# Shop-floor picking robot: product brief

**What and for whom**
- A wheeled humanoid service robot, with a head, a torso and two arms, for showrooms and small shops.
- It fetches drinks and snacks from ordinary shelves and hands them to visitors, so staff needn't leave the counter.

**Goods and shelves**
- Picks from shelves 0.3 to 1.8 m above the floor, with the hand level, up to 0.3 m beyond the front of its base.
- Carries 3 kg in each hand.
- Handles bottles up to 80 mm across, and flat packets standing so close that nothing fits between them.

**Moving about**
- Passes a 700 mm gap with its arms at its sides, and moves along a shelf while facing it.
- Drives at 0.8 m/s in any direction.
- No taller than 1.65 m while driving, so that staff can see over it.
- Climbs a 1:12 ramp and crosses a 10 mm sill.
- No heavier than 125 kg.

**Safety and duty**
- Works indoors, on dry hard floors, among the public.
- Three hours of mixed work between charges.
- Supply below 60 V DC.
- A stop control that a bystander can reach. After a stop or a power loss no limb drops, and the robot stays put on the ramp.

**Must fit**
- Hand tools on the ISO 9409-1-31.5-4-M5 flange.
- Tool power and data through a four-pole M8 connector.

**Making and cost**
- 60 robots a year.
- A premium product: reliability comes before price, but tooling must pay back at this volume.
- Made by a small machine builder and assembled by hand. There is money for one small production mould; any other form tools must be cheap.

## Design

## Why the shoulder has to move

The hard picks are at the ends of the shelf range. A level hand adds nothing to height, so upper arm and forearm must provide it. I make them 355 and 375 mm, with the gripper's grip point 326 mm beyond the wrist and the other tool 290 mm. The base has a radius of 303 mm. With the shoulder 93 mm ahead of its centre, the wrist is up to 220 mm in front of the shoulder, and the arm spans √(730² − 220²) = 696 mm up or down. A fixed shoulder therefore covers 1,392 mm, and the brief asks for 1,500.

A telescopic column could add the missing 110 mm with a single drive. But it holds the torso in one place while the arms reach forward, and a base for a 700 mm gap has little support to spare. I choose a folding leg: a 400 mm shank and a 380 mm thigh, with pitch joints at ankle, knee and hip. It raises the shoulder from 824 to 1,369 mm and can also carry the torso backward. The price is three strong joints that work against gravity. A waist joint turns the torso.

## Standing on four small patches

Two driven wheels with castors can't sidestep along a shelf, so I use omni wheels. Three of them, 261 mm out, leave the edge of support only 261/2 = 130 mm from the centre. Four on the diagonals give 261 × cos 45° = 185 mm. The base computer keeps the centre of gravity 60 mm inside that line, and 140 mm inside above 0.5 m/s. Four ball castors, 18 mm off the floor, are the last catch. Their rims are let 4 mm into the chassis, and the base computer stands on 5 mm spacers to clear the front one.

Four wheels on a stiff frame would not all touch an uneven floor. Each drive bracket therefore slides on two 16 mm guides against two springs, 79 N/mm together. The chassis is a 10 mm steel plate, since weight this low helps balance.

I estimate 100 kg, but size the base for 117 kg with both payloads. The ramp then pulls with 117 × 9.81 × 0.083 = 95 N. Along a diagonal only two wheels drive: 2 × 10 N m / 0.076 m = 263 N. Their 5 N m brakes hold half of that, 132 N.

## One joint in five sizes

Eighteen joints share one hollow design: frameless motor, strain wave gear, spring-applied brake, two angle sensors and a drive board, with room for a cable through the middle. Planetary gears cost less, but 10 arcminutes of play at the shoulder would move the grip by 3 mm.

With 3 kg in the hand, the payload alone asks:

- shoulder: 29.4 N × 1.056 m = 31 N m, of 82 rated
- elbow: 29.4 N × 0.701 m = 21 N m, of 40
- wrist: 29.4 N × 0.326 m = 10 N m, of 16

The rest carries the arm itself; at the shoulder that is 51 N m, or 5.2 kg at one metre. Each arm has seven axes, so that the elbow can swing clear of a shelf while the hand stays level.

Hip and waist are rated at 175 N m, ankle and knee at 250, with peaks of 372 and 560. I estimate 340 N m at ankle and knee in the worst poses, and 220 at the hip. That is above the rating and below the peak, so such poses must be short or held by the brakes: 3 N m × 160 = 480 N m. Larger units would thicken the leg. How long the motors can hold such a pose before they overheat has to be worked out before release.

Each leg pivot has a support bearing opposite its drive, so thigh and pedestal work as forks. The shank's two 10 mm plates of 7075 see about 42 MPa at the cross members' screws under 560 N m (13,300 mm³ together).

Two wrist axes cross at one point, and there is no room for both drives there. The pitch drive sits 152 mm back in the forearm and works through a toothed belt, 1:1.

Housings and shields are turned aluminium; shafts and cable tubes are turned and ground C45. The wave generator must run true within 0.02 mm. The pilots that centre it have 0.01 mm of play, which is finer than turning holds, so they are gauged and matched in sets. A replacement gear may need a matching shield.

## Two different hands

Fingers suit bottles, but they can't enter a row of tight packets. The left hand gets parallel jaws and the right a 40 mm suction cup on a lance with its own pump. A worm between two bronze wheels swings the fingers on 62 mm links and presses a 62 mm bottle with 60 N a jaw. Rubber pads with a friction of 0.5 then hold 60 N, against 29 N of payload. I estimate 550 MPa on the bedded-in worm flanks, so wear needs an endurance test.

The cup pulls with 80 N. That carries 3 kg hanging under it. With the lance level, the packet's weight peels the cup off, and I allow 1 kg with its centre at most 50 mm out.

## Frames and skin for sixty robots

Plates are laser-cut and milled, and the arms' brackets are milled from the solid: no tooling but drilling jigs, so a change costs little. Most covers are sintered nylon, 2 to 2.5 mm thick and painted. The base's four large covers and the thigh's two are vacuum-formed ABS, on cheap tools whose outer walls lean at least 3° for release. One shank cover shape fits all four places, 240 a year, so it gets the one mould. It has 1° of draft.

## Power, cables and the stop

Two 48 V, 15 Ah packs hold 1,440 Wh and lift out through side hatches. A 7 mm trunk cable runs from board to board through the hollow leg joints and the waist; 4 mm leads continue down the arms, and 3 mm ones from the forearm to the hand. Plastic bushes line most bores where cables bend. Fans draw air through the torso computer's fins and out at the back.

Two stop buttons in series sit on chest and back, about 1.14 m up in the driving pose; one on the back alone would be out of reach from the front, where visitors are served. Either opens a two-channel relay. The drives ramp down, and 0.5 s later the relay cuts the brake supply and drops two contactors in series, whatever the software does.

The current is shared out, 28 A in all, so several joints moving hard together slow down.

## Building and servicing it

Each joint is built on the bench. Then come chassis and wheels, shank, pelvis and thigh, base covers, torso, head, and the arms from the shoulder outward. Each lead is drawn in before its cover closes. The base covers' screws go in from above, so the electronics can be reached without lifting the robot. An inner arm joint means stripping the arm back to it.

## Against the brief

Shelf range: met by geometry, with a level hand from below 0.3 m to 2.06 m at the required depth. Balance with both arms stretched is to be tested; many poses that the joints allow would tip the robot without the computer's limit. Safety among the public is missed until a second, safety-rated controller watches the balance by itself and trips the stop relay early enough for its half second; which sensors it reads and at what lean it trips have to be worked out.

Payload: the left hand's 3 kg is within the joint ratings for the load alone, and the arm's own weight is to be tested. The right hand meets it with the cup hanging and misses it with the lance level, at 1 kg. The lance needs a larger or a second cup, to be worked out, unless the buyer says that no packet weighs more than that.

Goods: met for bottles, with jaws opening to 90 mm. Packets are to be tested on real wrappers.

Gap: met, 614 mm over the wheel covers and 2 × (215 + 59) = 548 mm over the arms, against 700. Sideways travel: met. Driving height: met, 1.48 m against 1.65. Mass: 100 kg estimated and perhaps 111 once everything is weighed, against 125, so met on paper.

Speed: the wheels give 0.99 m/s along a diagonal, the slowest direction, but above 0.5 m/s the centre of gravity must stay within 45 mm of the middle, so this is to be tested. Ramp: the drive force is enough, but at the ramp's foot the castors keep only about 4.5 mm with the front springs on their stops, so this is to be tested. Sill: to be tested. The castors clear 18 mm when level, and the front springs on their stops take about 7 mm of that: 18 − 7 = 11 mm, against a sill of 10. Set 4 mm lower, they would strike the sill and keep only 0.5 mm at the ramp's foot. How well they still catch a tipping base from this height has to be worked out. As drawn, the skirts touch the floor before them: when the base tips over two wheels, 185 mm out, the skirt's edge lands at a slope of 22 / (303 − 185) = 0.19, and the castor only at 18 / (270 − 185) = 0.21. The skirts must end 27 mm up instead of 22, which makes 0.23. The 21 mm rollers must also climb the sill at an angle, so it needs a slow approach and a test.

Running time: to be tested. Three hours allow 480 W, of which brakes, drive controllers, computers and sensors take about 265 W.

Voltage: 48 V nominal; the peak with full packs and braking drives is to be tested. Stop control: met, from the front and from behind. Holding: met on paper, with 132 N of wheel braking against 95 N, and 480 N m at the leg against an estimated 340. The arms' brakes hold 0.8 × 160 = 128 N m at the shoulder, 0.5 × 160 = 80 at the elbow and 0.3 × 100 = 30 at the wrist, all above what those joints are rated to carry. The neck has no brakes, so the head may nod. It is no limb, and I estimate 0.6 kg, 0.1 m above its pitch axis: at most 0.6 N m, or 8 N at the chin. Flange: met, with four M5 threads on a 31.5 mm circle, a 20 mm recess and a 5 mm dowel. Connector: met, both tools plug into it. The pump's lead leaves its block at the side, since one through the flange would bypass the connector. Cost: not costed; whether the mould and the forming tools pay back at 60 robots a year must be worked out before they are ordered.

The model that follows has neither the balance controller nor another cup for the lance, and its skirts still end 22 mm up. All three, the castors' catch and how long the leg's motors can hold its worst poses must be settled before its release.

design.py (build123d, millimetres) builds the pieces and their assembly, and ends with product, the parts list, where each made piece names the folder of its shop programs. Its other words: bodies: what moves as one, the first standing still; joins: how the copies of a body hold; joints: a tree, each at 0 in the pose drawn; stops: copies that meet at the end of a range; loops: pins that close a linkage; couples: gears, screws, belts and cables; rolls: how it runs on the floor; springs: their two ends; cables: drawn only; order: each copy with the way it comes from, and how far; show: about six seconds of the product at work; along: threaded on before the wire is fixed; yearly: how many are made in a year; spec: the ratings, loads, sizes and flows of such a product; drives: what moves each axis; tools: tool points with their payload. Part 1 of 6:

FILE: design.py
"""Wheeled humanoid service robot: omni base, folding leg, torso, head and two seven-axis arms."""

import math
from bisect import bisect
from collections import defaultdict
from dataclasses import dataclass
from functools import cache
from itertools import accumulate

from build123d import *


# ---------------------------------------------------------------- skeleton; the robot faces -x

ANKLE_X, ANKLE_Z = -93, 182
SHANK, THIGH = 400, 380
ANKLE_ANGLE, KNEE_ANGLE, HIP_ANGLE = 48, 87, 42
SHOULDER_H, SHOULDER_Y = 407, 215  # above the hip, from the middle
UPPER_ARM, FOREARM = 355, 375
LEFT, RIGHT = -1, 1
SIDES = (LEFT, RIGHT)
ARM_POSE = {LEFT: (54, 96, 45), RIGHT: (52, 102, 37)}  # shoulder back, elbow bent, wrist raised
NECK_H, NECK_AHEAD, NOD_ANGLE = 535, 12, 3  # the head's pitch axis, low enough for the chin to clear the collar
WALL = 2.5  # covers
SEAM = 0.5  # between neighbouring covers
DRAFT, FORMED_DRAFT = 1, 3  # of moulded walls and pockets; of walls that shrink onto a forming tool

UP = (Align.CENTER, Align.CENTER, Align.MIN)
DOWN = (Align.CENTER, Align.CENTER, Align.MAX)
X, Y, Z = Vector(1, 0, 0), Vector(0, 1, 0), Vector(0, 0, 1)


def frame(origin=(0, 0, 0), x=(1, 0, 0), z=(0, 0, 1)):
    return Location(Plane(origin, x_dir=x, z_dir=z))


def polar(r, angle):
    return r * math.cos(math.radians(angle)), r * math.sin(math.radians(angle))


# Links run along their own x, with the hinges along z: z points left on the leg, outward on an arm.
AT_ANKLE = frame((ANKLE_X, 0, ANKLE_Z), (0, 0, 1), (0, -1, 0))
AT_SHANK = AT_ANKLE * Rot(0, 0, -ANKLE_ANGLE)
AT_THIGH = AT_SHANK * Pos(SHANK, 0, 0) * Rot(0, 0, KNEE_ANGLE)
AT_PELVIS = AT_THIGH * Pos(THIGH, 0, 0) * Rot(0, 0, -HIP_ANGLE)
AT_TORSO = AT_PELVIS * frame(x=(0, -1, 0), z=(1, 0, 0))  # x back, y right, z up
AT_HEAD = AT_TORSO * Pos(-NECK_AHEAD, 0, NECK_H) * Rot(0, -NOD_ANGLE, 0)
AT_SLEEVE = {s: AT_TORSO * frame((0, s * SHOULDER_Y, SHOULDER_H), (0, 0, -1), (0, -1, 0)) * Rot(0, 0, ARM_POSE[s][0]) for s in SIDES}
AT_SHOULDER = {s: AT_SLEEVE[s] * Rot(0, 180 * (s == RIGHT), 0) for s in SIDES}
AT_UPPER = {s: AT_SLEEVE[s] * Rot(180 * (s == RIGHT), 0, 0) for s in SIDES}
AT_FOREARM = {s: AT_UPPER[s] * Pos(UPPER_ARM, 0, 0) * Rot(0, 0, s * ARM_POSE[s][1]) for s in SIDES}
AT_HAND = {s: AT_FOREARM[s] * Pos(FOREARM, 0, 0) * Rot(0, 0, s * ARM_POSE[s][2]) * Rot(-s * 90, 0, 0) for s in SIDES}  # x along the tool, z up
UPRIGHT = Plane((0, 0, 0), x_dir=(0, 0, 1), z_dir=(1, 0, 0))  # rows of torso and head run upward, front to back across


# ---------------------------------------------------------------- smooth bodies through rows of sizes

def section(x, y0, y1, z0, z1, n, mid, slope, side):
    """The outline across X at x: y0 to y1 wide at height mid, z0 to z1 high. n: 2 an ellipse, 3 full, 6 nearly square; (above, below) if they differ. Both halves lean in from mid by slope, the draft."""
    y, half, edges = (y0 + y1) / 2, (y1 - y0) / 2, []
    for high, power in zip((z1 - mid, z0 - mid), n if isinstance(n, tuple) else (n, n)):
        if abs(high) < 1e-6:
            edges.append(Edge.make_line((x, y1, mid), (x, y0, mid)))
            continue
        lean = min(slope * abs(high), 0.6 * half)
        turns = [k * math.pi / 400 for k in range(401)]
        rise = [abs(math.sin(t)) ** (2 / power) if 0 < k < 400 else 0 for k, t in enumerate(turns)]
        fine = [Vector(x, y + (half - lean * r) * math.copysign(abs(math.cos(t)) ** (2 / power), math.cos(t)), mid + high * r) for t, r in zip(turns, rise)]
        run = [0, *accumulate((b - a).length for a, b in zip(fine, fine[1:]))]
        spots = [(bisect(run, s := run[-1] * k / 12) - 1, s) for k in range(1, 12)]
        points = [fine[0], *(fine[i] + (fine[i + 1] - fine[i]) * ((s - run[i]) / (run[i + 1] - run[i])) for i, s in spots), fine[-1]]
        ways = [Vector(0, -lean, way * high).normalized() * (run[-1] / 12) for way in (1, -1)]
        edges.append(Edge.make_spline(points, ways, parameters=list(range(13)), scale=False))
    return Wire([edges[side < 0], Edge.make_line((x, y0, mid), (x, y1, mid))] if side else edges)


def rounded(s, depth, how):
    """Rows that close the end s over depth: a "dome", a barrel about "y" or "z" (which narrows at its tip, for draft), or "flat" with an edge of that radius."""
    x, y0, y1, z0, z1, n, mid = s
    y, out = (y0 + y1) / 2, []
    for f in (0.12, 0.2, 0.3, 0.4, 0.5, 0.6, 0.7, 0.8, 0.87, 0.93, 0.97, 0.99, 1):
        fy, fz = {"dome": (f, f), "y": (1, f), "z": (f, 1 - (1 - f) ** 4 * 1.3), "flat": (1, 1)}[how]
        edge = abs(depth) * (1 - f) * (how == "flat")
        out.append((x + depth * (1 - math.sqrt(1 - f * f)), y + (y0 - y) * fy + edge, y + (y1 - y) * fy - edge, mid + (z0 - mid) * fz + edge, mid + (z1 - mid) * fz - edge, n, mid))
    return out


def even(rows):
    """Rows at even steps, on curves that pass through the given ones and never overshoot them: a loft through uneven sections bulges."""
    flat = [(*r[:5], *(r[5] if isinstance(r[5], tuple) else (r[5], r[5])), r[6]) for r in rows]
    steps = [math.hypot(b[0] - a[0], max(abs(v - u) for u, v in zip(a[1:5], b[1:5]))) for a, b in zip(flat, flat[1:])]
    rates = [[(v - u) / h for u, v in zip(a, b)] for a, b, h in zip(flat, flat[1:], steps)]
    slopes = [rates[0], *([2 * p * q / (p + q) if p * q > 0 else 0 for p, q in zip(a, b)] for a, b in zip(rates, rates[1:])), rates[-1]]
    out, count = [], min(max(round(sum(steps) / 15), 20), 40)
    for i in range(count):
        s, k = i * sum(steps) / (count - 1), 0
        while k < len(steps) - 1 and s > steps[k]:
            s, k = s - steps[k], k + 1
        t, h = s / steps[k], steps[k]
        r = [(1 + 2 * t) * (1 - t) ** 2 * a + t * (1 - t) ** 2 * h * p + t * t * (3 - 2 * t) * b + t * t * (t - 1) * h * q for a, b, p, q in zip(flat[k], flat[k + 1], slopes[k], slopes[k + 1])]
        out.append((*r[:5], (r[5], r[6]), r[7]))
    return out


def laid(rows, wall, start, end, past):
    rows = [(*r[:5], r[5] if len(r) > 5 else 2.5, r[6] if len(r) > 6 else (r[3] + r[4]) / 2) for r in rows]
    if wall:
        slope = lambda k, i: (rows[min(k + 1, len(rows) - 1)][i] - rows[max(k - 1, 0)][i]) / (rows[min(k + 1, len(rows) - 1)][0] - rows[max(k - 1, 0)][0])
        rows = [(r[0], *(r[i] + wall * math.hypot(1, slope(k, i)) * (1 if i % 2 else -1) for i in range(1, 5)), *r[5:]) for k, r in enumerate(rows)]
    for way, how in ((1, start), (-1, end)):
        first, rest = (rows[0], rows[1:]) if way > 0 else (rows[-1], rows[-2::-1])
        first = (first[0] + way * (wall if how else -past * bool(wall)), *first[1:])
        rows = ((rounded(first, way * max(how[0] - wall, 1), how[1]) if how else [first]) + rest)[::way]
    return even(rows)


def body(rows, wall=0.0, start=None, end=None, side=0, past=1.0, draft=1.5, at=Plane.XY):
    """A smooth solid along X through rows (x, y0, y1, z0, z1, n, mid); n and mid may be left off; mid = z0 (a flat bottom) is for solid bodies with square or dome ends only.
    start, end: (depth, "dome", "y", "z" or "flat") closes that end inside the first or last x, round or with an edge radius, and the next row lies further in than depth; None cuts it square and leaves it open.
    With wall: the room inside, which runs past an open end. side: 1 or -1 gives only what lies above or below mid; a room then reaches 1 past it, so that a half shell is the one less the other. at: where X, Y and Z lie."""
    rows = [(*r[:6], r[6] - side * bool(wall)) for r in laid(rows, wall, start, end, past)]
    near = [(rows[max(k - 1, 0)], rows[min(k + 1, len(rows) - 1)]) for k in range(len(rows))]
    steep = [min(math.hypot(1, max(abs(b[1] - a[1]), abs(b[2] - a[2])) / (b[0] - a[0])), 4) for a, b in near]
    return Solid.make_loft([at * section(*r, math.tan(math.radians(draft)) * s, side) for r, s in zip(rows, steep)])


# ---------------------------------------------------------------- features and standard parts

PITCH = {2: 0.4, 2.5: 0.45, 3: 0.5, 4: 0.7, 5: 0.8, 6: 1, 8: 1.25, 10: 1.5}
CORE = {2: 1.6, 2.5: 2.05, 3: 2.5, 4: 3.3, 5: 4.2, 6: 5, 8: 6.8, 10: 8.5}  # tap drills
CLEAR = {2: 2.4, 2.5: 2.9, 3: 3.4, 4: 4.5, 5: 5.5, 6: 6.6, 8: 9, 10: 11}
CAP = {2: (3.8, 1.5), 2.5: (4.5, 2), 3: (5.5, 2.5), 4: (7, 3), 5: (8.5, 4), 6: (10, 5), 8: (13, 6), 10: (16, 8)}  # ISO 4762: head, key
COUNTERBORE = {2.5: 5.2, 3: 6.2, 4: 7.8, 5: 9.5, 6: 11, 8: 14}
SUNK = {3: (6.72, 1.86), 4: (8.96, 2.48), 6: (13.44, 3.72), 10: (22.4, 6.2)}  # ISO 10642: head and its height
HEXAGON = {6: (10, 4, 5.2)}  # across flats, height of an ISO 4017 head and of an ISO 4032 nut
LEAD_IN, CUTTER_R = 0.5, 8.5  # chamfer of a seat; inside corners that an end mill leaves
PRESS, K5, BOND, SLIP = 0.03, 0.01, 0.04, 0.06  # on the diameter: interference, that of a bearing's journal, glue gap, play of a pilot
CENTRING = 0.01  # play of the pilots that centre a wave generator: shields, housings and circular splines are gauged and matched in sets
COVER_GRIP, COVER_TAP, BOSS_D, WELL_D = 3, 6, 10, 6.6  # covers take M3 x 8 button screws, or 2.9 x 9.5 tapping screws
BUSHES, BUSH_LENGTHS = {8: 10 - SLIP, 18: 20 - SLIP, 30: 32 - SLIP}, (4, 6, 12, 20)  # sleeves for the cables: the outside of each bore
DOWELS = {3: 8, 4: 10, 5: 12, 6: 16}  # ISO 2338: the length of each diameter, half of which is pressed in
BARB = 0.7  # of a snap catch
TAPPING_PILOT = {2.9: 2.3, 4.2: 3.3}
FLIP = Rot(180, 0, 0)


def at(x, y, z, axis=(0, 0, 1)):
    """A place on a face, with the axis pointing out of the material."""
    return Location(Plane((x, y, z), z_dir=axis))


def circle_of(count, pcd, start=None):
    """Bolt circles straddle their x axis."""
    return [Pos(*polar(pcd / 2, (180 / count if start is None else start) + k * 360 / count)) for k in range(count)]


def chamfered(outline):
    """The half section of a round piece: (radius, height) corners, a third number chamfers one."""
    points = []
    for before, corner, after in zip([outline[-1], *outline], outline, [*outline[1:], outline[0]]):
        here = Vector(corner[:2])
        points += [here + (Vector(other[:2]) - here).normalized() * corner[2] for other in (before, after)] if len(corner) > 2 else [here]
    return [(p.X, p.Y) for p in points]


def turned(outline):
    return Plane.XZ * Face(Wire.make_polygon(chamfered(outline)))


def plain_holes(places, d, depth, mode=Mode.SUBTRACT):
    with Locations(*places):
        Cylinder(d / 2, depth, align=DOWN, mode=mode)


def tapped_holes(places, m, depth, through=False):
    plain_holes(places, m, depth)
    if not through:
        plain_holes(places, CORE[m], depth + round(2 * PITCH[m] + 0.4, 0))


def screw_holes(places, m, depth, sink=0.0):
    plain_holes(places, CLEAR[m], depth)
    if sink:
        plain_holes(places, COUNTERBORE[m], sink)


def sunk_holes(places, m, depth):
    plain_holes(places, CLEAR[m], depth)
    with Locations(*places):
        Cone(CLEAR[m] / 2, SUNK[m][0] / 2, (SUNK[m][0] - CLEAR[m]) / 2, align=DOWN, mode=Mode.SUBTRACT)


def fitted_holes(places, d, depth):
    """A reamed or bored seat with its lead-in."""
    plain_holes(places, d, depth)
    with Locations(*places):
        Cone(d / 2, d / 2 + LEAD_IN, LEAD_IN, align=DOWN, mode=Mode.SUBTRACT)


def dowel_holes(places, d, t=math.inf):
    """Reamed for a dowel. Without t it is pressed in; with t it slides into a piece of that thickness."""
    bore, depth = (d - PRESS / 2, DOWELS[d] / 2) if t == math.inf else (d, t if t <= DOWELS[d] else DOWELS[d] / 2 + 1)
    fitted_holes(places, bore, depth)
    if depth < t:
        plain_holes(places, d - 0.2, depth + 1.5)


def bosses(places, below=COVER_GRIP, above=20, d=BOSS_D):
    """Keeps pillars standing in the room of a cover; each place is the face under a screw's head."""
    plain_holes([p * Pos(0, 0, above) for p in places], d, above + below)


def wells(places, above=20, grip=COVER_GRIP):
    plain_holes([p * Pos(0, 0, above) for p in places], WELL_D, above)
    screw_holes(places, 3, grip)


def under(places, depth=COVER_GRIP):
    return [p * Pos(0, 0, -depth) for p in places]


def block(x, y, z, mode=Mode.ADD):
    """A box between pairs of coordinates."""
    with Locations((sum(x) / 2, sum(y) / 2, sum(z) / 2)):
        Box(abs(x[1] - x[0]), abs(y[1] - y[0]), abs(z[1] - z[0]), mode=mode)


def drum(d, z, centre=(0, 0), mode=Mode.ADD):
    plain_holes([Pos(*centre, max(z))], d, abs(z[1] - z[0]), mode)


def threads(places, m, depth, male=False):
    return [{"male": male, "d": m, "pitch": PITCH[m], "from": list(p.position), "to": list((p * Pos(0, 0, -depth)).position)} for p in places]


@cache
def make_cap_screw(m, length):
    head, key = CAP[m]
    with BuildPart() as screw:
        revolve(turned([(0, -length), (m / 2, -length, 0.12 * m), (m / 2, 0), (head / 2, 0), (head / 2, m, 0.08 * m), (0, m)]), Axis.Z)
        with BuildSketch(Plane.XY.offset(m)):
            RegularPolygon(key / 2, 6, major_radius=False)
        extrude(amount=-0.55 * m, mode=Mode.SUBTRACT)
    return screw.part


@cache
def make_sunk_screw(m, length):
    head, high = SUNK[m]
    with BuildPart() as screw:
        revolve(turned([(0, -length), (m / 2, -length, 0.1 * m), (m / 2, -high), (head / 2, 0), (0, 0)]), Axis.Z)
        with BuildSketch():
            RegularPolygon(0.31 * m, 6, major_radius=False)
        extrude(amount=-0.4 * m, mode=Mode.SUBTRACT)
    return screw.part


@cache
def make_button_screw(m, length):
    head, high = 1.9 * m, 0.55 * m
    with BuildPart() as screw:
        revolve(turned([(0, -length), (m / 2, -length, 0.12 * m), (m / 2, 0), (head / 2, 0), (head / 2, 0.15 * high), (0.43 * head, 0.5 * high), (0.22 * head, high), (0, high)]), Axis.Z)
        with BuildSketch(Plane.XY.offset(high)):
            RegularPolygon(0.32 * m, 6, major_radius=False)
        extrude(amount=-0.6 * high, mode=Mode.SUBTRACT)
    return screw.part


@cache
def make_set_screw(m, length):
    with BuildPart() as screw:
        revolve(turned([(0, -length), (m / 2, -length, 0.12 * m), (m / 2, 0), (0, 0)]), Axis.Z)
        with BuildSketch():
            RegularPolygon(m / 4, 6, major_radius=False)
        extrude(amount=-0.4 * m, mode=Mode.SUBTRACT)
    return screw.part


@cache
def make_tapping_screw(d, length):
    head, high = 1.9 * d, 0.83 * d
    with BuildPart() as screw:
        revolve(turned([(0, -length), (0.1 * d, -length), (d / 2, 0.8 * d - length), (d / 2, 0), (head / 2, 0), (head / 2, 0.55 * high), (0.33 * head, high), (0, high)]), Axis.Z)
        with BuildSketch(Plane.XY.offset(high)):
            Rectangle(d, 0.25 * d)
            Rectangle(0.25 * d, d)
        extrude(amount=-0.55 * high, mode=Mode.SUBTRACT)
    return screw.part


def hexagon(across, high):
    with BuildSketch(mode=Mode.PRIVATE) as outline:
        RegularPolygon(across / 2, 6, major_radius=False)
    extrude(outline.sketch, high)
    revolve(turned([(0, 0), (0.6 * across, 0, 0.1 * across), (0.6 * across, high, 0.1 * across), (0, high)]), Axis.Z, mode=Mode.INTERSECT)


@cache
def make_hex_screw(m, length):
    with BuildPart() as screw:
        hexagon(*HEXAGON[m][:2])
        revolve(turned([(0, -length), (m / 2, -length, 0.1 * m), (m / 2, 0), (0, 0)]), Axis.Z)
    return screw.part


@cache
def make_nut(m):
    with BuildPart() as nut:
        hexagon(*HEXAGON[m][::2])
        drum(m, (0, HEXAGON[m][2]), mode=Mode.SUBTRACT)
    return nut.part


@cache
def make_cable_bush(bore, length):
    """It lines a hole up to its mouth, on z = 0, where a cable bends away."""
    with BuildPart() as bush:
        drum(BUSHES[bore], (-length, 0))
        drum(bore, (-length, 0), mode=Mode.SUBTRACT)
        fillet(bush.edges().group_by(Axis.Z)[-1].sort_by(SortBy.RADIUS)[0], 0.8)
    return bush.part


@cache
def make_wrapped_bush(bore, d, length):
    """It is sold oversize, and takes its size from an H7 housing."""
    wall, lead_in = (d - bore) / 2, 0.6
    with BuildPart() as bush:
        drum(d, (0, length))
        chamfer(bush.edges().filter_by(GeomType.CIRCLE), lead_in, lead_in * math.tan(math.radians(20)), reference=bush.faces().filter_by(GeomType.CYLINDER)[0])
        drum(bore, (0, length), mode=Mode.SUBTRACT)
        chamfer(bush.edges().filter_by(GeomType.CIRCLE).filter_by(lambda e: abs(e.radius - bore / 2) < 0.01), 0.2 * wall)
        with Locations((0, -d / 2, 0)):
            Box(0.1 + 0.008 * d, d, 3 * length, mode=Mode.SUBTRACT)  # the joint
    return bush.part


@cache
def make_standoff(m, length, stud, across):
    with BuildPart() as post:
        with BuildSketch():
            RegularPolygon(across / 2, 6, major_radius=False)
        extrude(amount=length)
        drum(m, (-stud, 0))
        drum(m, (length - stud, length), mode=Mode.SUBTRACT)
    return post.part


@cache
def make_bearing_ring(size, outer):
    bore, d, wide = size
    section = (d - bore) / 2
    inside, outside = (d / 2 - 0.62 * section, d / 2) if outer else (bore / 2, bore / 2 + 0.32 * section)
    with BuildPart() as ring:
        face = [(inside, 0.3), (outside - 0.3 * section, 0.3), (outside - 0.3 * section, 0), (outside, 0, 0.2)] if outer else [(inside, 0, 0.2), (outside, 0)]
        revolve(turned(face + [(p[0], wide - p[1], *p[2:]) for p in face[::-1]]), Axis.Z)
    return ring.part


# ---------------------------------------------------------------- the skin: rows are (along, from, to, from, to, fullness, widest line)

TORSO_ROWS = [(96, -76, 76, -74, 68, 2.5, 0), (125, -84, 84, -89, 77, 2.6, 0), (165, -94, 94, -100, 89, 2.7, 0), (212, -106, 106, -109, 103, 2.8, 0),
              (250, -118, 118, -121, 112, 2.8, 0), (275, -127, 127, -126, 117, 2.8, 0), (330, -147, 147, -117, 123, 2.8, 0), (385, -163, 163, -106, 117, 2.8, 0),
              (422, -163, 163, -97, 106, 2.8, 0), (446, -147, 147, -88, 91, 2.6, 0), (460, -114, 114, -79, 73, 2.4, 0), (468, -84, 84, -68, 60, 2.3, 0)]
COLLAR_ROWS = [(468.5, -83, 83, -69, 59, 2.3, 0), (479, -62, 62, -58, 54, 2.1, 0), (490, -49, 49, -48, 49, 2, 0)]
HEAD_ROWS = [(-11, -30, 30, -69, 33, 2, -17), (15, -54, 54, -90, 57, 2.1, -12), (41, -65, 65, -96, 72, 2.2, -7), (73, -73, 73, -96, 85, 2.2, -2),
             (100, -77, 77, -94, 90, 2.2, -1), (121, -77, 77, -92, 90, 2.2, -1), (201, -77, 77, -91, 89, 2.2, -1)]
HEAD_DOME = (76, "dome")
SLEEVE_ROWS = [(48, -66, 45, -45, 45, 3.6), (85, -63, 43, -43, 43, 2.8), (118, -46, 42, -42, 42, 2.1), (150, -42, 42, -42, 42, 2), (195, -41.5, 41.5, -41.5, 41.5, 2)]
UPPER_ROWS = [(196, -41.5, 41.5, -41.5, 41.5, 2, 0), (226, -34, 41, -41, 40, (2.6, 2.2), 0), (256, -18, 41, -44, 38, (4, 2.6), 0), (286, -12, 41, -54, 34, (5, 3.5), 0),
              (308, 5.5, 40, -59, 33.5, (6, 5), 0), (338, 6.5, 36, -59, 33.5, (6, 5), 0)]
ELBOW_ROWS = [(27, -34, 34, -34, 48.5, (5, 2), 0), (58, -34, 34, -34, 49, (4.5, 2), 0), (90, -34, 34, -34, 41, (2.5, 2), 0), (120, -34, 34, -34, 34, 2, 0)]
FOREARM_ROWS = [(121, -34, 34, -34, 34, 2, 0), (129, -35, 35, -43, 43, 2.6, 0), (142, -37, 37, -50, 50, 3.5, 0), (166, -38, 38, -51, 51, 4, 0), (240, -38, 38, -51, 51, 4, 0), (309, -35, 35, -51, 51, 4, 0)]


# ---------------------------------------------------------------- the joint module in five sizes
# Its axis is z. The reducer's case ends on z = 0, the output face stands above it, cables pass notches at +x and -x.
# The reducer's teeth, balls, rollers and the screws between its own parts are not drawn, and its wave generator is round

SPIGOT_H, TUBE_FLANGE, TUBE_BUSH_L = 2.5, 1, 3
TUBE_PROUD = SPIGOT_H + TUBE_FLANGE
SHIELD_PILOT, SEAT_WALL, SEAL_T, RACEWAY, SPRING_SET = 1.5, 2, 2, 2.5, 0.2
BRAKE_FLANGE, BRAKE_SLOT, BRAKE_HUB, BOARD_T, SENSOR_GAP, RING_T = 1.5, 2.2, (-0.5, -5), 1.6, 2.2, 1.5
POST_ANGLES, MOTOR_ANGLE, BRAKE_ANGLES, CLOCK_ANGLE = (90, 210, 330), 270, (135, 125), 180
GROOVE_W, GROOVE_STEP = 3, 6


@dataclass(frozen=True)
class Core:
    """What lies round the axis, and is the same in several modules."""
    spigot: float  # the output's pilot
    tube: tuple  # outside, rear end, bore
    shaft: tuple  # journals, ends, bore
    bearing: tuple
    grip: float  # interference of the front bearing in the shield: what the aluminium grows more than the ring in 50 K
    spring: tuple  # outside, bore, strip, fitted height
    bush: float  # outside of the tube's rear bush
    track: float  # width of a magnet ring

    @property
    def hub(self):
        """Wave generator and brake hub are bored to press on the shaft's ends."""
        return self.shaft[1] + K5 - PRESS

    @property
    def flats(self):
        """Of the brake's hub."""
        return self.shaft[1] + 3

    @property
    def tracks(self):
        """Outer radii of the output's and the motor's magnet ring."""
        return self.bush / 2 + self.track, self.bush / 2 + 2 * self.track + 0.5


@dataclass(frozen=True)
class Module:
    name: str
    core: Core
    size: int  # of the strain wave gear: its pitch circle in tenths of an inch
    ratio: int
    d: float
    length: float
    gear: float  # length of the reducer's case
    out: float  # height of the output face
    spline: float  # width of the circular spline
    race: float  # thickness of the output; the flexspline's cup takes the rest of the reducer
    pilot: float
    face: float  # diameter of the output
    ties: tuple  # screws of the case: count, thread, circle, tapped depth
    bolts: tuple  # screws of the output
    pins: tuple  # dowels: that of the output, those of the case, and their angles
    motor: tuple  # outside, stack, length over the windings, stator bore, rotor bore
    seat: float  # the shield's diameter
    chamber: float  # bore round brake and board
    board: float  # diameter of both
    post: tuple  # standoffs: thread, length, stud, across flats, radius
    notch: tuple  # cable entry: width, depth
    grooves: tuple  # count, depth
    lead: float  # diameter of the motor lead
    phases: tuple  # its wires' holes in the board: pitch, diameter
    shares: tuple = ("", ())  # another module, and the parts that it takes from that

    def piece(self, part):
        return f"{self.shares[0] if part.startswith(self.shares[1]) else self.name} {part}"

    @property
    def pilot_top(self):
        return min(self.out - 1, PLATE_T)

    @property
    def cup_rim(self):
        return SHIELD_PILOT + 0.5 - self.gear

    @property
    def stack_top(self):
        """Both bearings lie inside the windings' ends."""
        return -self.gear - self.core.bearing[2] - 2.5

    @property
    def stack_end(self):
        return self.stack_top - self.motor[1]

    @property
    def rear_bearing(self):
        return self.stack_end - 2.5 - self.core.bearing[2]

    @property
    def wall_top(self):
        return self.stack_end - (self.motor[2] - self.motor[1]) / 2 - 1

    @property
    def wall_end(self):
        return self.rear_bearing - self.core.spring[3] - 2

    @property
    def board_top(self):
        return self.wall_end - BRAKE_FLANGE - self.post[1]

    @property
    def ring_end(self):
        return self.board_top + SENSOR_GAP

    @property
    def shaft_end(self):
        return self.ring_end + RING_T + 1

    def tie_places(self):
        return circle_of(self.ties[0], self.ties[2])

    def bolt_places(self):
        return circle_of(self.bolts[0], self.bolts[2])

    def output_pin(self):
        return Pos(*polar(self.bolts[2] / 2, CLOCK_ANGLE))

    def front_pin(self):
        return Pos(*polar(self.ties[2] / 2, CLOCK_ANGLE))

    def rear_pins(self):
        """They are spaced unevenly, so that the module goes on one way only."""
        return [Pos(*polar(self.ties[2] / 2, a), -self.length) for a in self.pins[2]]

    def post_places(self):
        return [Pos(*polar(self.post[4], a)) for a in POST_ANGLES]

    def lead_place(self):
        return Pos(*polar(self.post[4], MOTOR_ANGLE))


SMALL = Core(spigot=20, tube=(15, 14, 12), shaft=(20, 19, 16.5), bearing=(20, 27, 4), grip=0.015, spring=(26.8, 23.4, 0.2, 1), bush=16, track=4)
LARGE = Core(spigot=32, tube=(26, 25, 22), shaft=(35, 33, 29), bearing=(35, 47, 7), grip=0.025, spring=(46.6, 41.6, 0.4, 1.5), bush=28, track=5)
CORE_PARTS = ("rotor bearing", "wave spring", "inner seal", "tube bush", "motor encoder ring", "output encoder ring")
WRIST = Module("Wrist", SMALL, 17, 100, d=62, length=69, gear=23, out=4, spline=7, race=12, pilot=48, face=40, ties=(4, 3, 56, 8), bolts=(4, 4, 30, 8), pins=(4, 3, (90, 285)),
               motor=(50, 8, 16, 35, 26), seat=51.5, chamber=50, board=48.5, post=(2.5, 12, 6, 5, 20), notch=(8, 11), grooves=(3, 2), lead=2.5, phases=(5, 0.9), shares=("Arm", CORE_PARTS))
ARM = Module("Arm", SMALL, 20, 160, d=70, length=85, gear=34, out=8, spline=8, race=11, pilot=54, face=44, ties=(8, 3, 62, 10), bolts=(6, 5, 32, 10), pins=(5, 4, (90, 315)),
             motor=(50, 14, 22, 35, 26), seat=54, chamber=55, board=53.5, post=(3, 12, 6, 5.5, 22), notch=(10, 12), grooves=(4, 3), lead=2.5, phases=(5, 0.9))
SHOULDER = Module("Shoulder", SMALL, 25, 160, d=85, length=85, gear=41, out=5, spline=10, race=11, pilot=66, face=56, ties=(8, 4, 76, 10), bolts=(6, 6, 45, 10), pins=(5, 4, (90, 315)),
                  motor=(68, 13, 21, 48, 38), seat=70, chamber=67, board=65, post=(3, 12, 6, 5.5, 27.5), notch=(), grooves=(3, 4), lead=3, phases=(5.5, 1.4), shares=("Arm", (*CORE_PARTS, "standoff")))
HIP = Module("Hip", LARGE, 32, 160, d=112, length=120, gear=42, out=15, spline=14, race=14, pilot=90, face=80, ties=(8, 5, 102, 11), bolts=(8, 6, 60, 13), pins=(6, 5, (90, 315)),
             motor=(85, 17, 28, 63, 51), seat=88, chamber=94, board=90.5, post=(4, 16, 8, 7, 38.5), notch=(24, 20), grooves=(7, 5), lead=4, phases=(6, 1.7), shares=("Leg", (*CORE_PARTS, "standoff", "brake", "drive board")))
LEG = Module("Leg", LARGE, 40, 160, d=135, length=120, gear=52, out=15, spline=17, race=15, pilot=110, face=96, ties=(8, 5, 122, 11), bolts=(10, 6, 78, 13), pins=(6, 5, (90, 315)),
             motor=(100, 16, 27, 73, 60), seat=104, chamber=112, board=90.5, post=(4, 16, 8, 7, 38.5), notch=(24, 12), grooves=(6, 7), lead=4, phases=(6, 1.7))


def housing_outline(m, d):
    """The rear bearing slides in its seat, against the wave spring."""
    stator, winding, bearing, lip = m.motor[0] / 2 + BOND / 2, m.motor[0] / 2 - 1, m.core.bearing[1] / 2 + K5, m.core.spring[1] / 2 - 0.2
    shield, mouth, floor = -m.gear - SHIELD_PILOT, m.rear_bearing + m.core.bearing[2], m.rear_bearing - m.core.spring[3]
    return [(m.seat / 2, -m.gear, 0.3), (d / 2, -m.gear, LEAD_IN), (d / 2, -m.length, LEAD_IN), (m.chamber / 2, -m.length, LEAD_IN), (m.chamber / 2, m.wall_end), (lip, m.wall_end),
            (lip, floor), (bearing, floor), (bearing, mouth, LEAD_IN), (winding, mouth), (winding, m.stack_end), (stator, m.stack_end), (stator, shield, 0.3), (m.seat / 2, shield)]


def groove_heights(m):
    middle = -(m.gear + m.length) / 2
    return [middle + (k - (m.grooves[0] - 1) / 2) * GROOVE_STEP for k in range(m.grooves[0])]


def housing_holes(m, both=True):
    front, rear, wall = Pos(0, 0, -m.gear), Pos(0, 0, -m.length), Pos(0, 0, m.wall_end)
    boss, winding = m.core.bearing[1] / 2 + SEAT_WALL, m.motor[0] / 2 - 1
    revolve(turned([(boss, m.wall_top), (winding, m.wall_top), (winding, m.stack_end), (boss, m.stack_end)]), Axis.Z, mode=Mode.SUBTRACT)  # room for the windings
    tapped_holes([front * p for p in m.tie_places()] + [rear * p * FLIP for p in m.tie_places()], m.ties[1], m.ties[3])
    tapped_holes([wall * p * FLIP for p in m.post_places()], m.post[0], m.wall_top - m.wall_end, through=True)
    plain_holes([wall * m.lead_place() * FLIP], m.lead + 0.7, m.wall_top - m.wall_end)
    if m.notch:
        block((-m.d * both, m.d), (-m.notch[0] / 2, m.notch[0] / 2), (-m.length, m.notch[1] - m.length), Mode.SUBTRACT)


@cache
def make_housing(m):
    with BuildPart() as housing:
        revolve(turned(housing_outline(m, m.d)), Axis.Z)
        for z in groove_heights(m):  # cooling grooves
            root, low, high = m.d / 2 - m.grooves[1], z - GROOVE_W / 2, z + GROOVE_W / 2
            revolve(turned([(root, low), (m.d, low), (m.d, high), (root, high)]), Axis.Z, mode=Mode.SUBTRACT)
        housing_holes(m)
        dowel_holes([p * FLIP for p in m.rear_pins()], m.pins[1])
    return housing.part


def shield_outline(m):
    """The front bearing is pressed in, and places the shaft. One close pilot centres both housing and circular spline on it, so that the wave generator runs true within 0.02."""
    (_, d, wide), r = m.core.bearing, (m.seat - CENTRING) / 2
    top, web, low, seat, boss = SHIELD_PILOT - m.gear, -SHIELD_PILOT - m.gear, -m.gear - wide, (d - m.core.grip) / 2, d / 2 + SEAT_WALL
    return [(d / 2 - 1, top), (r, top, LEAD_IN), (r, web, 0.2), (boss, web), (boss, low, 0.3), (seat, low, 0.3), (seat, -m.gear), (d / 2 - 1, -m.gear)]


@cache
def make_shield(m):
    with BuildPart() as shield:
        revolve(turned(shield_outline(m)), Axis.Z)
    return shield.part


def shaft_outline(m):
    """Wave generator, bearings, rotor and brake hub each go on against a shoulder."""
    journal, end, bore = (m.core.shaft[0] + K5) / 2, (m.core.shaft[1] + K5) / 2, m.core.shaft[2] / 2
    rotor, abut, collar = (m.motor[4] - BOND) / 2, m.core.shaft[0] / 2 + 0.9, m.motor[4] / 2 + 1
    top, front, rear, brake = m.spline - m.gear, -m.gear - m.core.bearing[2], m.rear_bearing + m.core.bearing[2], m.wall_end + BRAKE_HUB[0]
    return [(bore, top), (end, top, 0.3), (end, m.cup_rim), (journal, m.cup_rim, 0.2), (journal, front), (abut, front), (abut, m.stack_top + 1), (rotor, m.stack_top + 1, 0.3), (rotor, m.stack_end - 1),
            (collar, m.stack_end - 1), (collar, rear + 0.5), (abut, rear + 0.5), (abut, rear), (journal, rear), (journal, brake, 0.2), (end, brake), (end, m.shaft_end, 0.3), (bore, m.shaft_end)]


@cache
def make_rotor_shaft(m):
    with BuildPart() as shaft:
        revolve(turned(shaft_outline(m)), Axis.Z)
    return shaft.part


def tube_outline(m):
    """Its flange stops on the output's spigot, and the magnet ring on its step. It is steel, hardened and ground under the inner seal's lip."""
    seat, end, bore, flange = (m.core.tube[0] - BOND) / 2, (m.core.tube[1] - SLIP) / 2, m.core.tube[2] / 2, m.core.spigot / 2 - 0.5
    top, low = m.out + TUBE_PROUD, m.board_top - BOARD_T
    return [(bore, top, LEAD_IN), (flange, top, 0.3), (flange, top - TUBE_FLANGE), (seat, top - TUBE_FLANGE), (seat, m.ring_end + RING_T, 0.2), (end, m.ring_end + RING_T), (end, low, 0.3), (bore, low, 0.3)]


@cache
def make_cable_tube(m):
    with BuildPart() as tube:
        revolve(turned(tube_outline(m)), Axis.Z)
    return tube.part


@cache
def make_drive_board(m):
    with BuildPart() as board:
        with BuildSketch():
            Circle(m.board / 2)
            Circle(m.core.bush / 2, mode=Mode.SUBTRACT)
            with Locations(*m.post_places()):
                Circle(m.post[0] / 2 + 0.1, mode=Mode.SUBTRACT)
            with Locations(m.lead_place()), GridLocations(m.phases[0], 0, 3, 1):
                Circle(m.phases[1] / 2, mode=Mode.SUBTRACT)
        extrude(amount=BOARD_T)
    return board.part


@cache
def make_tube_bush(core):
    """It carries the tube's rear end in the board."""
    with BuildPart() as bush:
        revolve(turned([(core.tube[1] / 2, 0), ((core.bush - BOND) / 2, 0), ((core.bush - BOND) / 2, TUBE_BUSH_L, 0.3), (core.tube[1] / 2, TUBE_BUSH_L, 0.3)]), Axis.Z)
    return bush.part


@cache
def make_wave_spring(core):
    d, bore, t, fitted = core.spring
    wave = [(k * d / 10, (fitted + SPRING_SET - t) * (1 + math.cos(k * math.pi / 4)) / 2) for k in range(-6, 7)]
    with BuildPart() as spring:
        with BuildSketch(Plane.XZ):
            with BuildLine():
                lower, upper = Spline(wave), Spline([(x, z + t) for x, z in wave])
                for end in (0, 1):
                    Line(lower @ end, upper @ end)
            make_face()
        extrude(amount=d, both=True)
        drum(d, (-d, d), mode=Mode.INTERSECT)
        drum(bore, (-d, d), mode=Mode.SUBTRACT)
    return spring.part


def raceway(m, gap):
    """The vee in which the crossed rollers run, from its lower end up."""
    r, z = m.face / 2 + gap, (m.out - m.race + 0.5 + m.pilot_top - SEAL_T) / 2
    return [(r, z - RACEWAY), (r + RACEWAY, z), (r, z + RACEWAY)]


@cache
def make_output_outer_ring(m):
    cup, r, pilot, low, floor = m.size * 1.27 + 1, m.face / 2 + 0.2, (m.pilot - SLIP) / 2, m.spline - m.gear, m.out - m.race + 0.5
    with BuildPart() as ring:
        revolve(turned([(cup, low), (m.d / 2, low), (m.d / 2, 0, LEAD_IN), (pilot, 0), (pilot, m.pilot_top, LEAD_IN), (r + SEAL_T, m.pilot_top), (r + SEAL_T, m.pilot_top - SEAL_T), (r, m.pilot_top - SEAL_T),
                        *raceway(m, 0.2)[::-1], (r, floor), (cup, floor)]), Axis.Z)
        screw_holes(m.tie_places(), m.ties[1], m.gear)
        dowel_holes([m.front_pin()], m.pins[1])
    return ring.part


@cache
def make_output_inner_ring(m):
    r, bore, spigot, low, face = m.face / 2, m.core.tube[0] / 2, (m.core.spigot - SLIP) / 2, m.out - m.race, Pos(0, 0, m.out)
    with BuildPart() as ring:
        revolve(turned([(bore, low), (r, low), *raceway(m, 0), (r, m.out, LEAD_IN), (spigot, m.out), (spigot, m.out + SPIGOT_H, LEAD_IN), (bore, m.out + SPIGOT_H, 0.3)]), Axis.Z)
        plain_holes([face * p for p in m.bolt_places()], m.bolts[1], m.bolts[3])
        dowel_holes([face * m.output_pin()], m.pins[0])
    return ring.part


def lip_seal(lip, r, low):
    revolve(turned([(r - 1, low), (r, low), (r, low + SEAL_T), (lip, low + SEAL_T), (lip, low + SEAL_T - 0.6), (r - 1, low + SEAL_T - 0.8)]), Axis.Z)


@cache
def make_output_seal(m):
    with BuildPart() as seal:
        lip_seal(m.face / 2, m.face / 2 + 0.2 + SEAL_T, m.pilot_top - SEAL_T)
    return seal.part


@cache
def make_inner_seal(core):
    """It sits in the wave generator and runs on the tube, so that no grease gets to brake and encoders."""
    with BuildPart() as seal:
        lip_seal((core.tube[0] - BOND) / 2, (core.shaft[1] + PRESS) / 2, 0)
    return seal.part


@cache
def make_circular_spline(m):
    teeth, low, top = m.size * 1.27 + 0.1, -m.gear, m.spline - m.gear
    with BuildPart() as ring:
        revolve(turned([(teeth, top), (m.d / 2, top), (m.d / 2, low, LEAD_IN), (m.seat / 2, low, 0.3), (m.seat / 2, low + SHIELD_PILOT), (teeth, low + SHIELD_PILOT)]), Axis.Z)
        screw_holes(m.tie_places(), m.ties[1], m.gear)
    return ring.part


@cache
def make_flexspline(m):
    r, boss, bore, top, skin = m.size * 1.27 - 0.1, m.size * 0.8, m.core.tube[0] / 2 + 0.5, m.out - m.race, 0.6
    with BuildPart() as cup:
        revolve(turned([(bore, top), (boss, top), (boss, top - skin), (r, top - skin, 1), (r, m.cup_rim), (r - skin, m.cup_rim), (r - skin, top - 2 * skin, 0.7),
                        (boss, top - 2 * skin), (boss, top - 3), (bore, top - 3)]), Axis.Z)
    return cup.part


@cache
def make_wave_generator(m):
    r, bore, top, web = m.size * 1.27 - 0.8, m.core.hub / 2, m.spline - m.gear, m.cup_rim + 3
    cam, hub = 0.75 * r, top + SEAL_T + 0.5
    with BuildPart() as plug:
        revolve(turned([(bore, m.cup_rim, 0.2), (r, m.cup_rim), (r, top, 0.3), (cam, top), (cam, web), (bore + 3, web), (bore + 3, hub), (bore, hub, 0.3)]), Axis.Z)
    return plug.part


@cache
def make_stator(m):
    d, stack, length, bore, _ = m.motor
    top, low, end = m.stack_top, m.stack_end, (length - stack) / 2
    inner, outer = bore / 2 + 1.3, d / 2 - 1.5
    with BuildPart() as stator:
        revolve(turned([(bore / 2, top), (inner, top), (inner, top + end, 1), (outer, top + end, 1), (outer, top), (d / 2, top),
                        (d / 2, low), (outer, low), (outer, low - end, 1), (inner, low - end, 1), (inner, low), (bore / 2, low)]), Axis.Z)
    return stator.part


@cache
def make_rotor(m):
    *_, gap, bore = m.motor
    with BuildPart() as rotor:
        drum(gap - 1, (m.stack_top + 1, m.stack_end - 1))
        drum(bore, (0, -m.length), mode=Mode.SUBTRACT)
    return rotor.part


def brake_disc_radius(m):
    return m.post[4] - m.post[3] * 0.6 - 1.5


@cache
def make_brake_body(m):
    """The brake's parts hang from z = 0, the housing's wall."""
    r, bore, disc, plate, low = m.board / 2, m.core.flats * 0.6, brake_disc_radius(m) + 0.4, -BRAKE_FLANGE, m.shaft_end + 0.5 - m.wall_end
    with BuildPart() as brake:
        revolve(turned([(bore, 0), (r, 0), (r, low, LEAD_IN), (bore, low), (bore, plate - BRAKE_SLOT), (disc, plate - BRAKE_SLOT), (disc, plate), (bore, plate)]), Axis.Z)
        plain_holes([Pos(0, 0, plate) * p for p in m.post_places()], m.post[3] * 1.16 + 1.4, m.post[1])
        screw_holes(m.post_places(), m.post[0], BRAKE_FLANGE)
        plain_holes([m.lead_place()], m.lead + 0.7, m.length)
    return brake.part


@cache
def make_brake_hub(m):
    with BuildPart() as hub:
        with BuildSketch(Plane.XY.offset(BRAKE_HUB[0])):
            RegularPolygon(m.core.flats / 2, 6, major_radius=False)
            Circle(m.core.hub / 2, mode=Mode.SUBTRACT)
        extrude(amount=BRAKE_HUB[1] - BRAKE_HUB[0])
    return hub.part


@cache
def make_brake_disc(m):
    """It slides on the hub's flats, and finds the middle of its slot by itself."""
    with BuildPart() as disc:
        with BuildSketch(Plane.XY.offset(-BRAKE_FLANGE - 0.1)):
            Circle(brake_disc_radius(m))
            RegularPolygon((m.core.flats + SLIP) / 2, 6, major_radius=False, mode=Mode.SUBTRACT)
        extrude(amount=0.2 - BRAKE_SLOT)
    return disc.part


@cache
def make_motor_ring(core):
    """Its magnets face z = 0, and its lip stops on the shaft's end."""
    bore, (inner, outer), end = (core.shaft[1] + K5 + BOND) / 2, core.tracks, RING_T + 1
    with BuildPart() as ring:
        revolve(turned([(bore, end + 2.5, 0.3), (bore + 1.5, end + 2.5), (bore + 1.5, end), (outer, end), (outer, 0), (inner + 0.5, 0), (inner + 0.5, end - 0.6),
                        (core.shaft[2] / 2, end - 0.6), (core.shaft[2] / 2, end), (bore, end)]), Axis.Z)
    return ring.part


@cache
def make_output_ring(core):
    with BuildPart() as ring:
        drum(2 * core.tracks[0], (0, RING_T))
        drum(core.tube[1] - SLIP + BOND, (0, RING_T), mode=Mode.SUBTRACT)
    return ring.part


def flange_holes(m, outside, t, sink):
    """A face that a module's output drives; outside: the face under the screws, with the output's x."""
    fitted_holes([outside * Pos(0, 0, -t) * FLIP], m.core.spigot, t)
    screw_holes([outside * p for p in m.bolt_places()], m.bolts[1], t, sink)
    dowel_holes([outside * Pos(0, 0, -t) * m.output_pin() * FLIP], m.pins[0], t)


def rear_holes(m, case, t, sink, window=0):
    """A plate, t thick, that carries a module by its rear; case: the module's frame."""
    outside = case * Pos(0, 0, -m.length - t) * FLIP
    screw_holes([outside * p for p in m.tie_places()], m.ties[1], t, sink)
    dowel_holes([case * p for p in m.rear_pins()], m.pins[1], t)
    if window:
        plain_holes([outside], window, t)


# ---------------------------------------------------------------- leg

PLATE_T, PLATE_SINK = 10, 6
INNER = LEG.length / 2  # from the middle to the shank's and the pelvis's plates
FORK = INNER + LEG.out  # to the thigh's plates and the pedestal's cheeks
SHANK_HALF, SHANK_END_R, SHANK_WIDE, SHANK_BLEND, SHANK_EDGE_R = 42, 70.5, 74, 30, 4
SHANK_INSET, SHANK_RUNGS, RUNG_T, SHANK_RUNG_SCREWS, RUNG_COVER_SCREWS = 5, (150, 250), 16, 24, 35
THIGH_R, THIGH_COVER_H, THIGH_COVER_R, THIGH_WELLS = 70, 28, 32, (40, 61)
THIGH_RUNGS, THIGH_RUNG_HALF, THIGH_RUNG_SCREWS, THIGH_RIM, THIGH_POCKET = (195, 255), 64, 50, 18, 7
SUPPORT_BEARING, SUPPORT_FLOAT, OUTPUT_SINK = (40, 52, 7), 0.5, 6.5  # its outer ring slides in the seat
PELVIS_R, PELVIS_TOP, PELVIS_EDGE_R, WAIST_D, WAIST_TOP = 66, 77, 6, 122, 102
SADDLE_X, SADDLE_HALF, SADDLE_SCREWS, SADDLE_DOWELS, SADDLE_WINDOW, SADDLE_COVER_SCREWS = (58, 72), 57, (-48, 0, 48), (-33, 33), 80, 34
HIP_CLOCK, FRAME_DOWEL = 45, 6  # where the hip's cable notches look; the dowels of pelvis and torso

JOURNAL = (SUPPORT_BEARING[0] + K5) / 2
TRUNNION_SEAT = 2 * JOURNAL - 0.05
LEG_TRUNNION = [(JOURNAL - 4, 0), (JOURNAL, 0, LEAD_IN), (JOURNAL, PLATE_T), (JOURNAL + 1.8, PLATE_T), (JOURNAL + 1.8, FORK - INNER), (JOURNAL, FORK - INNER),
                (JOURNAL, FORK - INNER + SUPPORT_BEARING[2], LEAD_IN), (JOURNAL - 4, FORK - INNER + SUPPORT_BEARING[2])]


@cache
def make_leg_trunnion():
    with BuildPart() as trunnion:
        revolve(turned(LEG_TRUNNION), Axis.Z)
    return trunnion.part


def support_seat(centres, t):
    fitted_holes(centres, SUPPORT_BEARING[1] + 2 * K5, SUPPORT_BEARING[2] + SUPPORT_FLOAT)
    plain_holes(centres, SUPPORT_BEARING[1] - 3, t)


def module_holes(m, centres, driving, screws):
    """A plate beside a leg module: it lies on z = 0 toward the module. The rear one's dowels put its trunnion on the module's axis."""
    top = Pos(0, 0, PLATE_T)
    screw_holes([top * p for p in screws], 5, PLATE_T, PLATE_SINK)
    for centre in centres:
        if driving:
            fitted_holes([centre * FLIP], m.pilot, PLATE_T)
            screw_holes([centre * top * p for p in m.tie_places()], m.ties[1], PLATE_T, PLATE_SINK)
        else:
            fitted_holes([centre * top], TRUNNION_SEAT, PLATE_T)
            rear_holes(m, FLIP * centre * Pos(0, 0, m.length), PLATE_T, PLATE_SINK)


def dog_bone(r, half):
    with BuildSketch(mode=Mode.PRIVATE) as outline:
        with Locations((0, 0), (SHANK, 0)):
            Circle(r)
        Rectangle(SHANK, 2 * half, align=(Align.MIN, Align.CENTER))
        fillet([v for v in outline.vertices() if abs(abs(v.Y) - half) < 0.01], SHANK_BLEND + SHANK_HALF - half)
    return outline.sketch


SHANK_ENDS, THIGH_ENDS = (Pos(), Pos(SHANK, 0)), (Pos(), Pos(THIGH, 0))
SHANK_SCREWS = [Pos(x, s * SHANK_RUNG_SCREWS) for x in SHANK_RUNGS for s in SIDES]
THIGH_SCREWS = [Pos(x, s * THIGH_RUNG_SCREWS) for x in THIGH_RUNGS for s in SIDES]
THIGH_COVER_SCREWS = [Pos(x, s * THIGH_WELLS[1]) for x in (THIGH_WELLS[0], THIGH - THIGH_WELLS[0]) for s in SIDES]


@cache
def make_shank_plate(driving):
    with BuildPart() as plate:
        extrude(dog_bone(LEG.d / 2, SHANK_HALF - SHANK_INSET), PLATE_T)
        with BuildSketch(), Locations(*[(x, 0) for x in (SHANK_RUNGS[0] - 46, SHANK / 2, SHANK_RUNGS[1] + 46)]):
            RectangleRounded(68, 40, 12)
        extrude(amount=PLATE_T, mode=Mode.SUBTRACT)
        module_holes(LEG, SHANK_ENDS, driving, SHANK_SCREWS)
    return plate.part


@cache
def make_rung(half, long, screws):
    """A cross member, flat on z = 0: x runs across the leg."""
    with BuildPart() as rung:
        with BuildSketch():
            Rectangle(2 * long, 2 * half)
            RectangleRounded(2 * long - 40, 2 * half - 26, 12, mode=Mode.SUBTRACT)
        extrude(amount=RUNG_T)
        tapped_holes([at(i * long, j * screws, RUNG_T / 2, i * X) for i in SIDES for j in SIDES], 5, 14)
        tapped_holes([at(i * RUNG_COVER_SCREWS, j * half, RUNG_T / 2, j * Y) for i in SIDES for j in SIDES], 3, COVER_TAP)
    return rung.part


SHANK_RUNG, THIGH_RUNG = (SHANK_HALF - SHANK_INSET, INNER, SHANK_RUNG_SCREWS), (THIGH_RUNG_HALF, FORK, THIGH_RUNG_SCREWS)
SHANK_COVER_SCREWS = [at(SHANK_RUNGS[0], SHANK_RUNG[0] + COVER_GRIP, s * RUNG_COVER_SCREWS, Y) for s in SIDES]


def shank_skin(inset):
    """Its sides lean in from the seam, for draft."""
    wide, (lean, high) = FORK - SEAM - inset, polar(2 * SHANK_END_R, 90 - DRAFT)
    with BuildPart() as skin:
        extrude(dog_bone(SHANK_END_R - inset, SHANK_HALF - inset), FORK + 5, both=True)
        with BuildSketch(Plane.YZ):
            Polygon((-high, -wide - lean), (high, lean - wide), (high, wide - lean), (-high, wide + lean), align=None)
        extrude(amount=2 * SHANK, both=True, mode=Mode.INTERSECT)
        fillet([edge for edge in skin.edges() if abs(edge.center().Z) > INNER], SHANK_EDGE_R - inset)
    return skin.part


@cache
def make_shank_cover():
    with BuildPart() as room:
        add(shank_skin(WALL))
        bosses(SHANK_COVER_SCREWS)
    with BuildPart() as cover:
        add(shank_skin(0))
        add(room.part, mode=Mode.SUBTRACT)
        block((-SHANK, (SHANK - SEAM) / 2), (SEAM / 2, SHANK), (-SHANK, SHANK), Mode.INTERSECT)
        drum(LEG.face + 3, (-FORK, FORK), mode=Mode.SUBTRACT)
        wells(SHANK_COVER_SCREWS)
    return cover.part


def thigh_plate(side):
    """It lies on z = 0 toward the middle, with its pockets on the outside."""
    outside = Pos(0, 0, side * PLATE_T) * Rot(90 - side * 90, 0, 0)
    with BuildSketch() as outline, Locations((THIGH / 2, 0)):
        SlotCenterToCenter(THIGH, 2 * THIGH_R)
    extrude(outline.sketch, PLATE_T, dir=(0, 0, side))
    with BuildSketch(outside) as pockets:
        for a, b in zip((THIGH_R - 16, *(x + 12 for x in THIGH_RUNGS)), (*(x - 12 for x in THIGH_RUNGS), THIGH - THIGH_R + 16)):
            with Locations(((a + b) / 2, 0)):
                RectangleRounded(b - a, 2 * (THIGH_R - THIGH_RIM), 12)
    extrude(pockets.sketch, -THIGH_POCKET, mode=Mode.SUBTRACT)
    screw_holes([outside * p for p in THIGH_SCREWS], 5, PLATE_T, PLATE_SINK)
    tapped_holes([outside * p for p in THIGH_COVER_SCREWS], 3, PLATE_T, through=True)


@cache
def make_thigh_drive_plate():
    with BuildPart() as plate:
        thigh_plate(1)
        for m, end in zip((LEG, HIP), THIGH_ENDS):
            flange_holes(m, end * Pos(0, 0, PLATE_T), PLATE_T, OUTPUT_SINK)
    return plate.part

@cache
def make_thigh_bearing_plate():
    with BuildPart() as plate:
        thigh_plate(-1)
        support_seat(THIGH_ENDS, PLATE_T)
    return plate.part


@cache
def thigh_dome(inset):
    """The side cover's skin, or the former inside it; it stands on z = 0. The screws lie in notches that are open to the rim."""
    sunk, (well, floor) = THIGH_COVER_R - THIGH_COVER_H + 6, (4 + inset, WALL - inset)
    with BuildPart() as skin:
        with BuildSketch(Plane.XY.offset(-sunk)), Locations((THIGH / 2, 0)):
            SlotCenterToCenter(THIGH, 2 * (THIGH_R - inset))
        extrude(amount=THIGH_COVER_H + sunk - inset)
        fillet(skin.edges().group_by(Axis.Z)[-1], THIGH_COVER_R - inset)
        with BuildSketch(Plane.XY.offset(-2 * sunk)):
            for x, y, _ in (p.position for p in THIGH_COVER_SCREWS):
                SlotCenterPoint((x, 1.3 * y), (x, y), 2 * well)
        extrude(amount=2 * THIGH_COVER_H, taper=-FORMED_DRAFT, mode=Mode.SUBTRACT)
        if not inset:
            fillet([edge for edge in skin.edges(Select.NEW) if edge.center().Z > floor], WALL)
        for x in {p.position.X for p in THIGH_COVER_SCREWS}:
            with Locations((x, 0, floor)):
                Box(2 * (well + WALL + 2), 2 * (THIGH_R - inset - 0.4), WALL, align=DOWN)
        split(bisect_by=Plane.XY.offset(-inset))
    return skin.part


@cache
def make_thigh_cover():
    with BuildPart() as cover:
        add(thigh_dome(0))
        add(thigh_dome(WALL), mode=Mode.SUBTRACT)
        screw_holes([Pos(0, 0, WALL) * p for p in THIGH_COVER_SCREWS], 3, WALL)
    return cover.part


def core_screws(side):
    return [at(x, side * (THIGH_RUNG_HALF + COVER_GRIP), s * RUNG_COVER_SCREWS, side * Y) for x, s in zip(THIGH_RUNGS, SIDES)]


CORE_Y = THIGH_R - WALL / 2
CORE_FRONT, CORE_REAR = [(86, 0), (184, CORE_Y), (330, CORE_Y), (304, 1)], [(24, -CORE_Y), (267, -CORE_Y), (302, -1)]


@cache
def make_thigh_core_cover(side):
    """The dark covers between the thigh's plates; their slopes clear the folded shank and the pelvis."""
    with BuildPart() as cover:
        with BuildSketch():
            with BuildLine():
                FilletPolyline(CORE_FRONT if side > 0 else CORE_REAR, radius=8)
            trace(line_width=WALL)
        extrude(amount=FORK - SEAM, both=True)
        plain_holes([p * Pos(0, 0, 1) for p in core_screws(side)], BOSS_D, COVER_GRIP + 1, Mode.ADD)
        wells(core_screws(side))
    return cover.part


PELVIS_SCREWS = [Pos(sum(SADDLE_X) / 2, y) for y in SADDLE_SCREWS]
PELVIS_DOWELS = [Pos(sum(SADDLE_X) / 2, y) for y in SADDLE_DOWELS]
WAIST_FOOT = frame((SADDLE_X[1], 0, 0), -Z, X)
PELVIS_COVER_SCREWS = [at(sum(SADDLE_X) / 2, SADDLE_HALF + COVER_GRIP, s * SADDLE_COVER_SCREWS, Y) for s in SIDES]


@cache
def make_pelvis_plate(driving):
    r = PELVIS_R - SHANK_INSET
    with BuildPart() as plate:
        with BuildSketch():
            Circle(r)
            Polygon(polar(r, -86), (SADDLE_X[1], -SADDLE_HALF), (SADDLE_X[1], SADDLE_HALF), polar(r, 86), align=None)
        extrude(amount=PLATE_T)
        module_holes(HIP, [Rot(0, 0, HIP_CLOCK)], driving, PELVIS_SCREWS)
        dowel_holes([p * FLIP for p in PELVIS_DOWELS], FRAME_DOWEL, PLATE_T)
    return plate.part


@cache
def make_waist_saddle():
    """Flat on z = 0, under the waist module: x runs across the pelvis."""
    t = SADDLE_X[1] - SADDLE_X[0]
    with BuildPart() as saddle:
        Box(2 * INNER, 2 * SADDLE_HALF, t, align=UP)
        rear_holes(HIP, Pos(0, 0, t + HIP.length), t, PLATE_SINK, SADDLE_WINDOW)
        dowel_holes([at(s * INNER, y, t / 2, s * X) for s in SIDES for y in SADDLE_DOWELS], FRAME_DOWEL)
        tapped_holes([at(s * INNER, y, t / 2, s * X) for s in SIDES for y in SADDLE_SCREWS], 5, 14)
        tapped_holes([at(i * SADDLE_COVER_SCREWS, j * SADDLE_HALF, t / 2, j * Y) for i in SIDES for j in SIDES], 3, COVER_TAP)
    return saddle.part
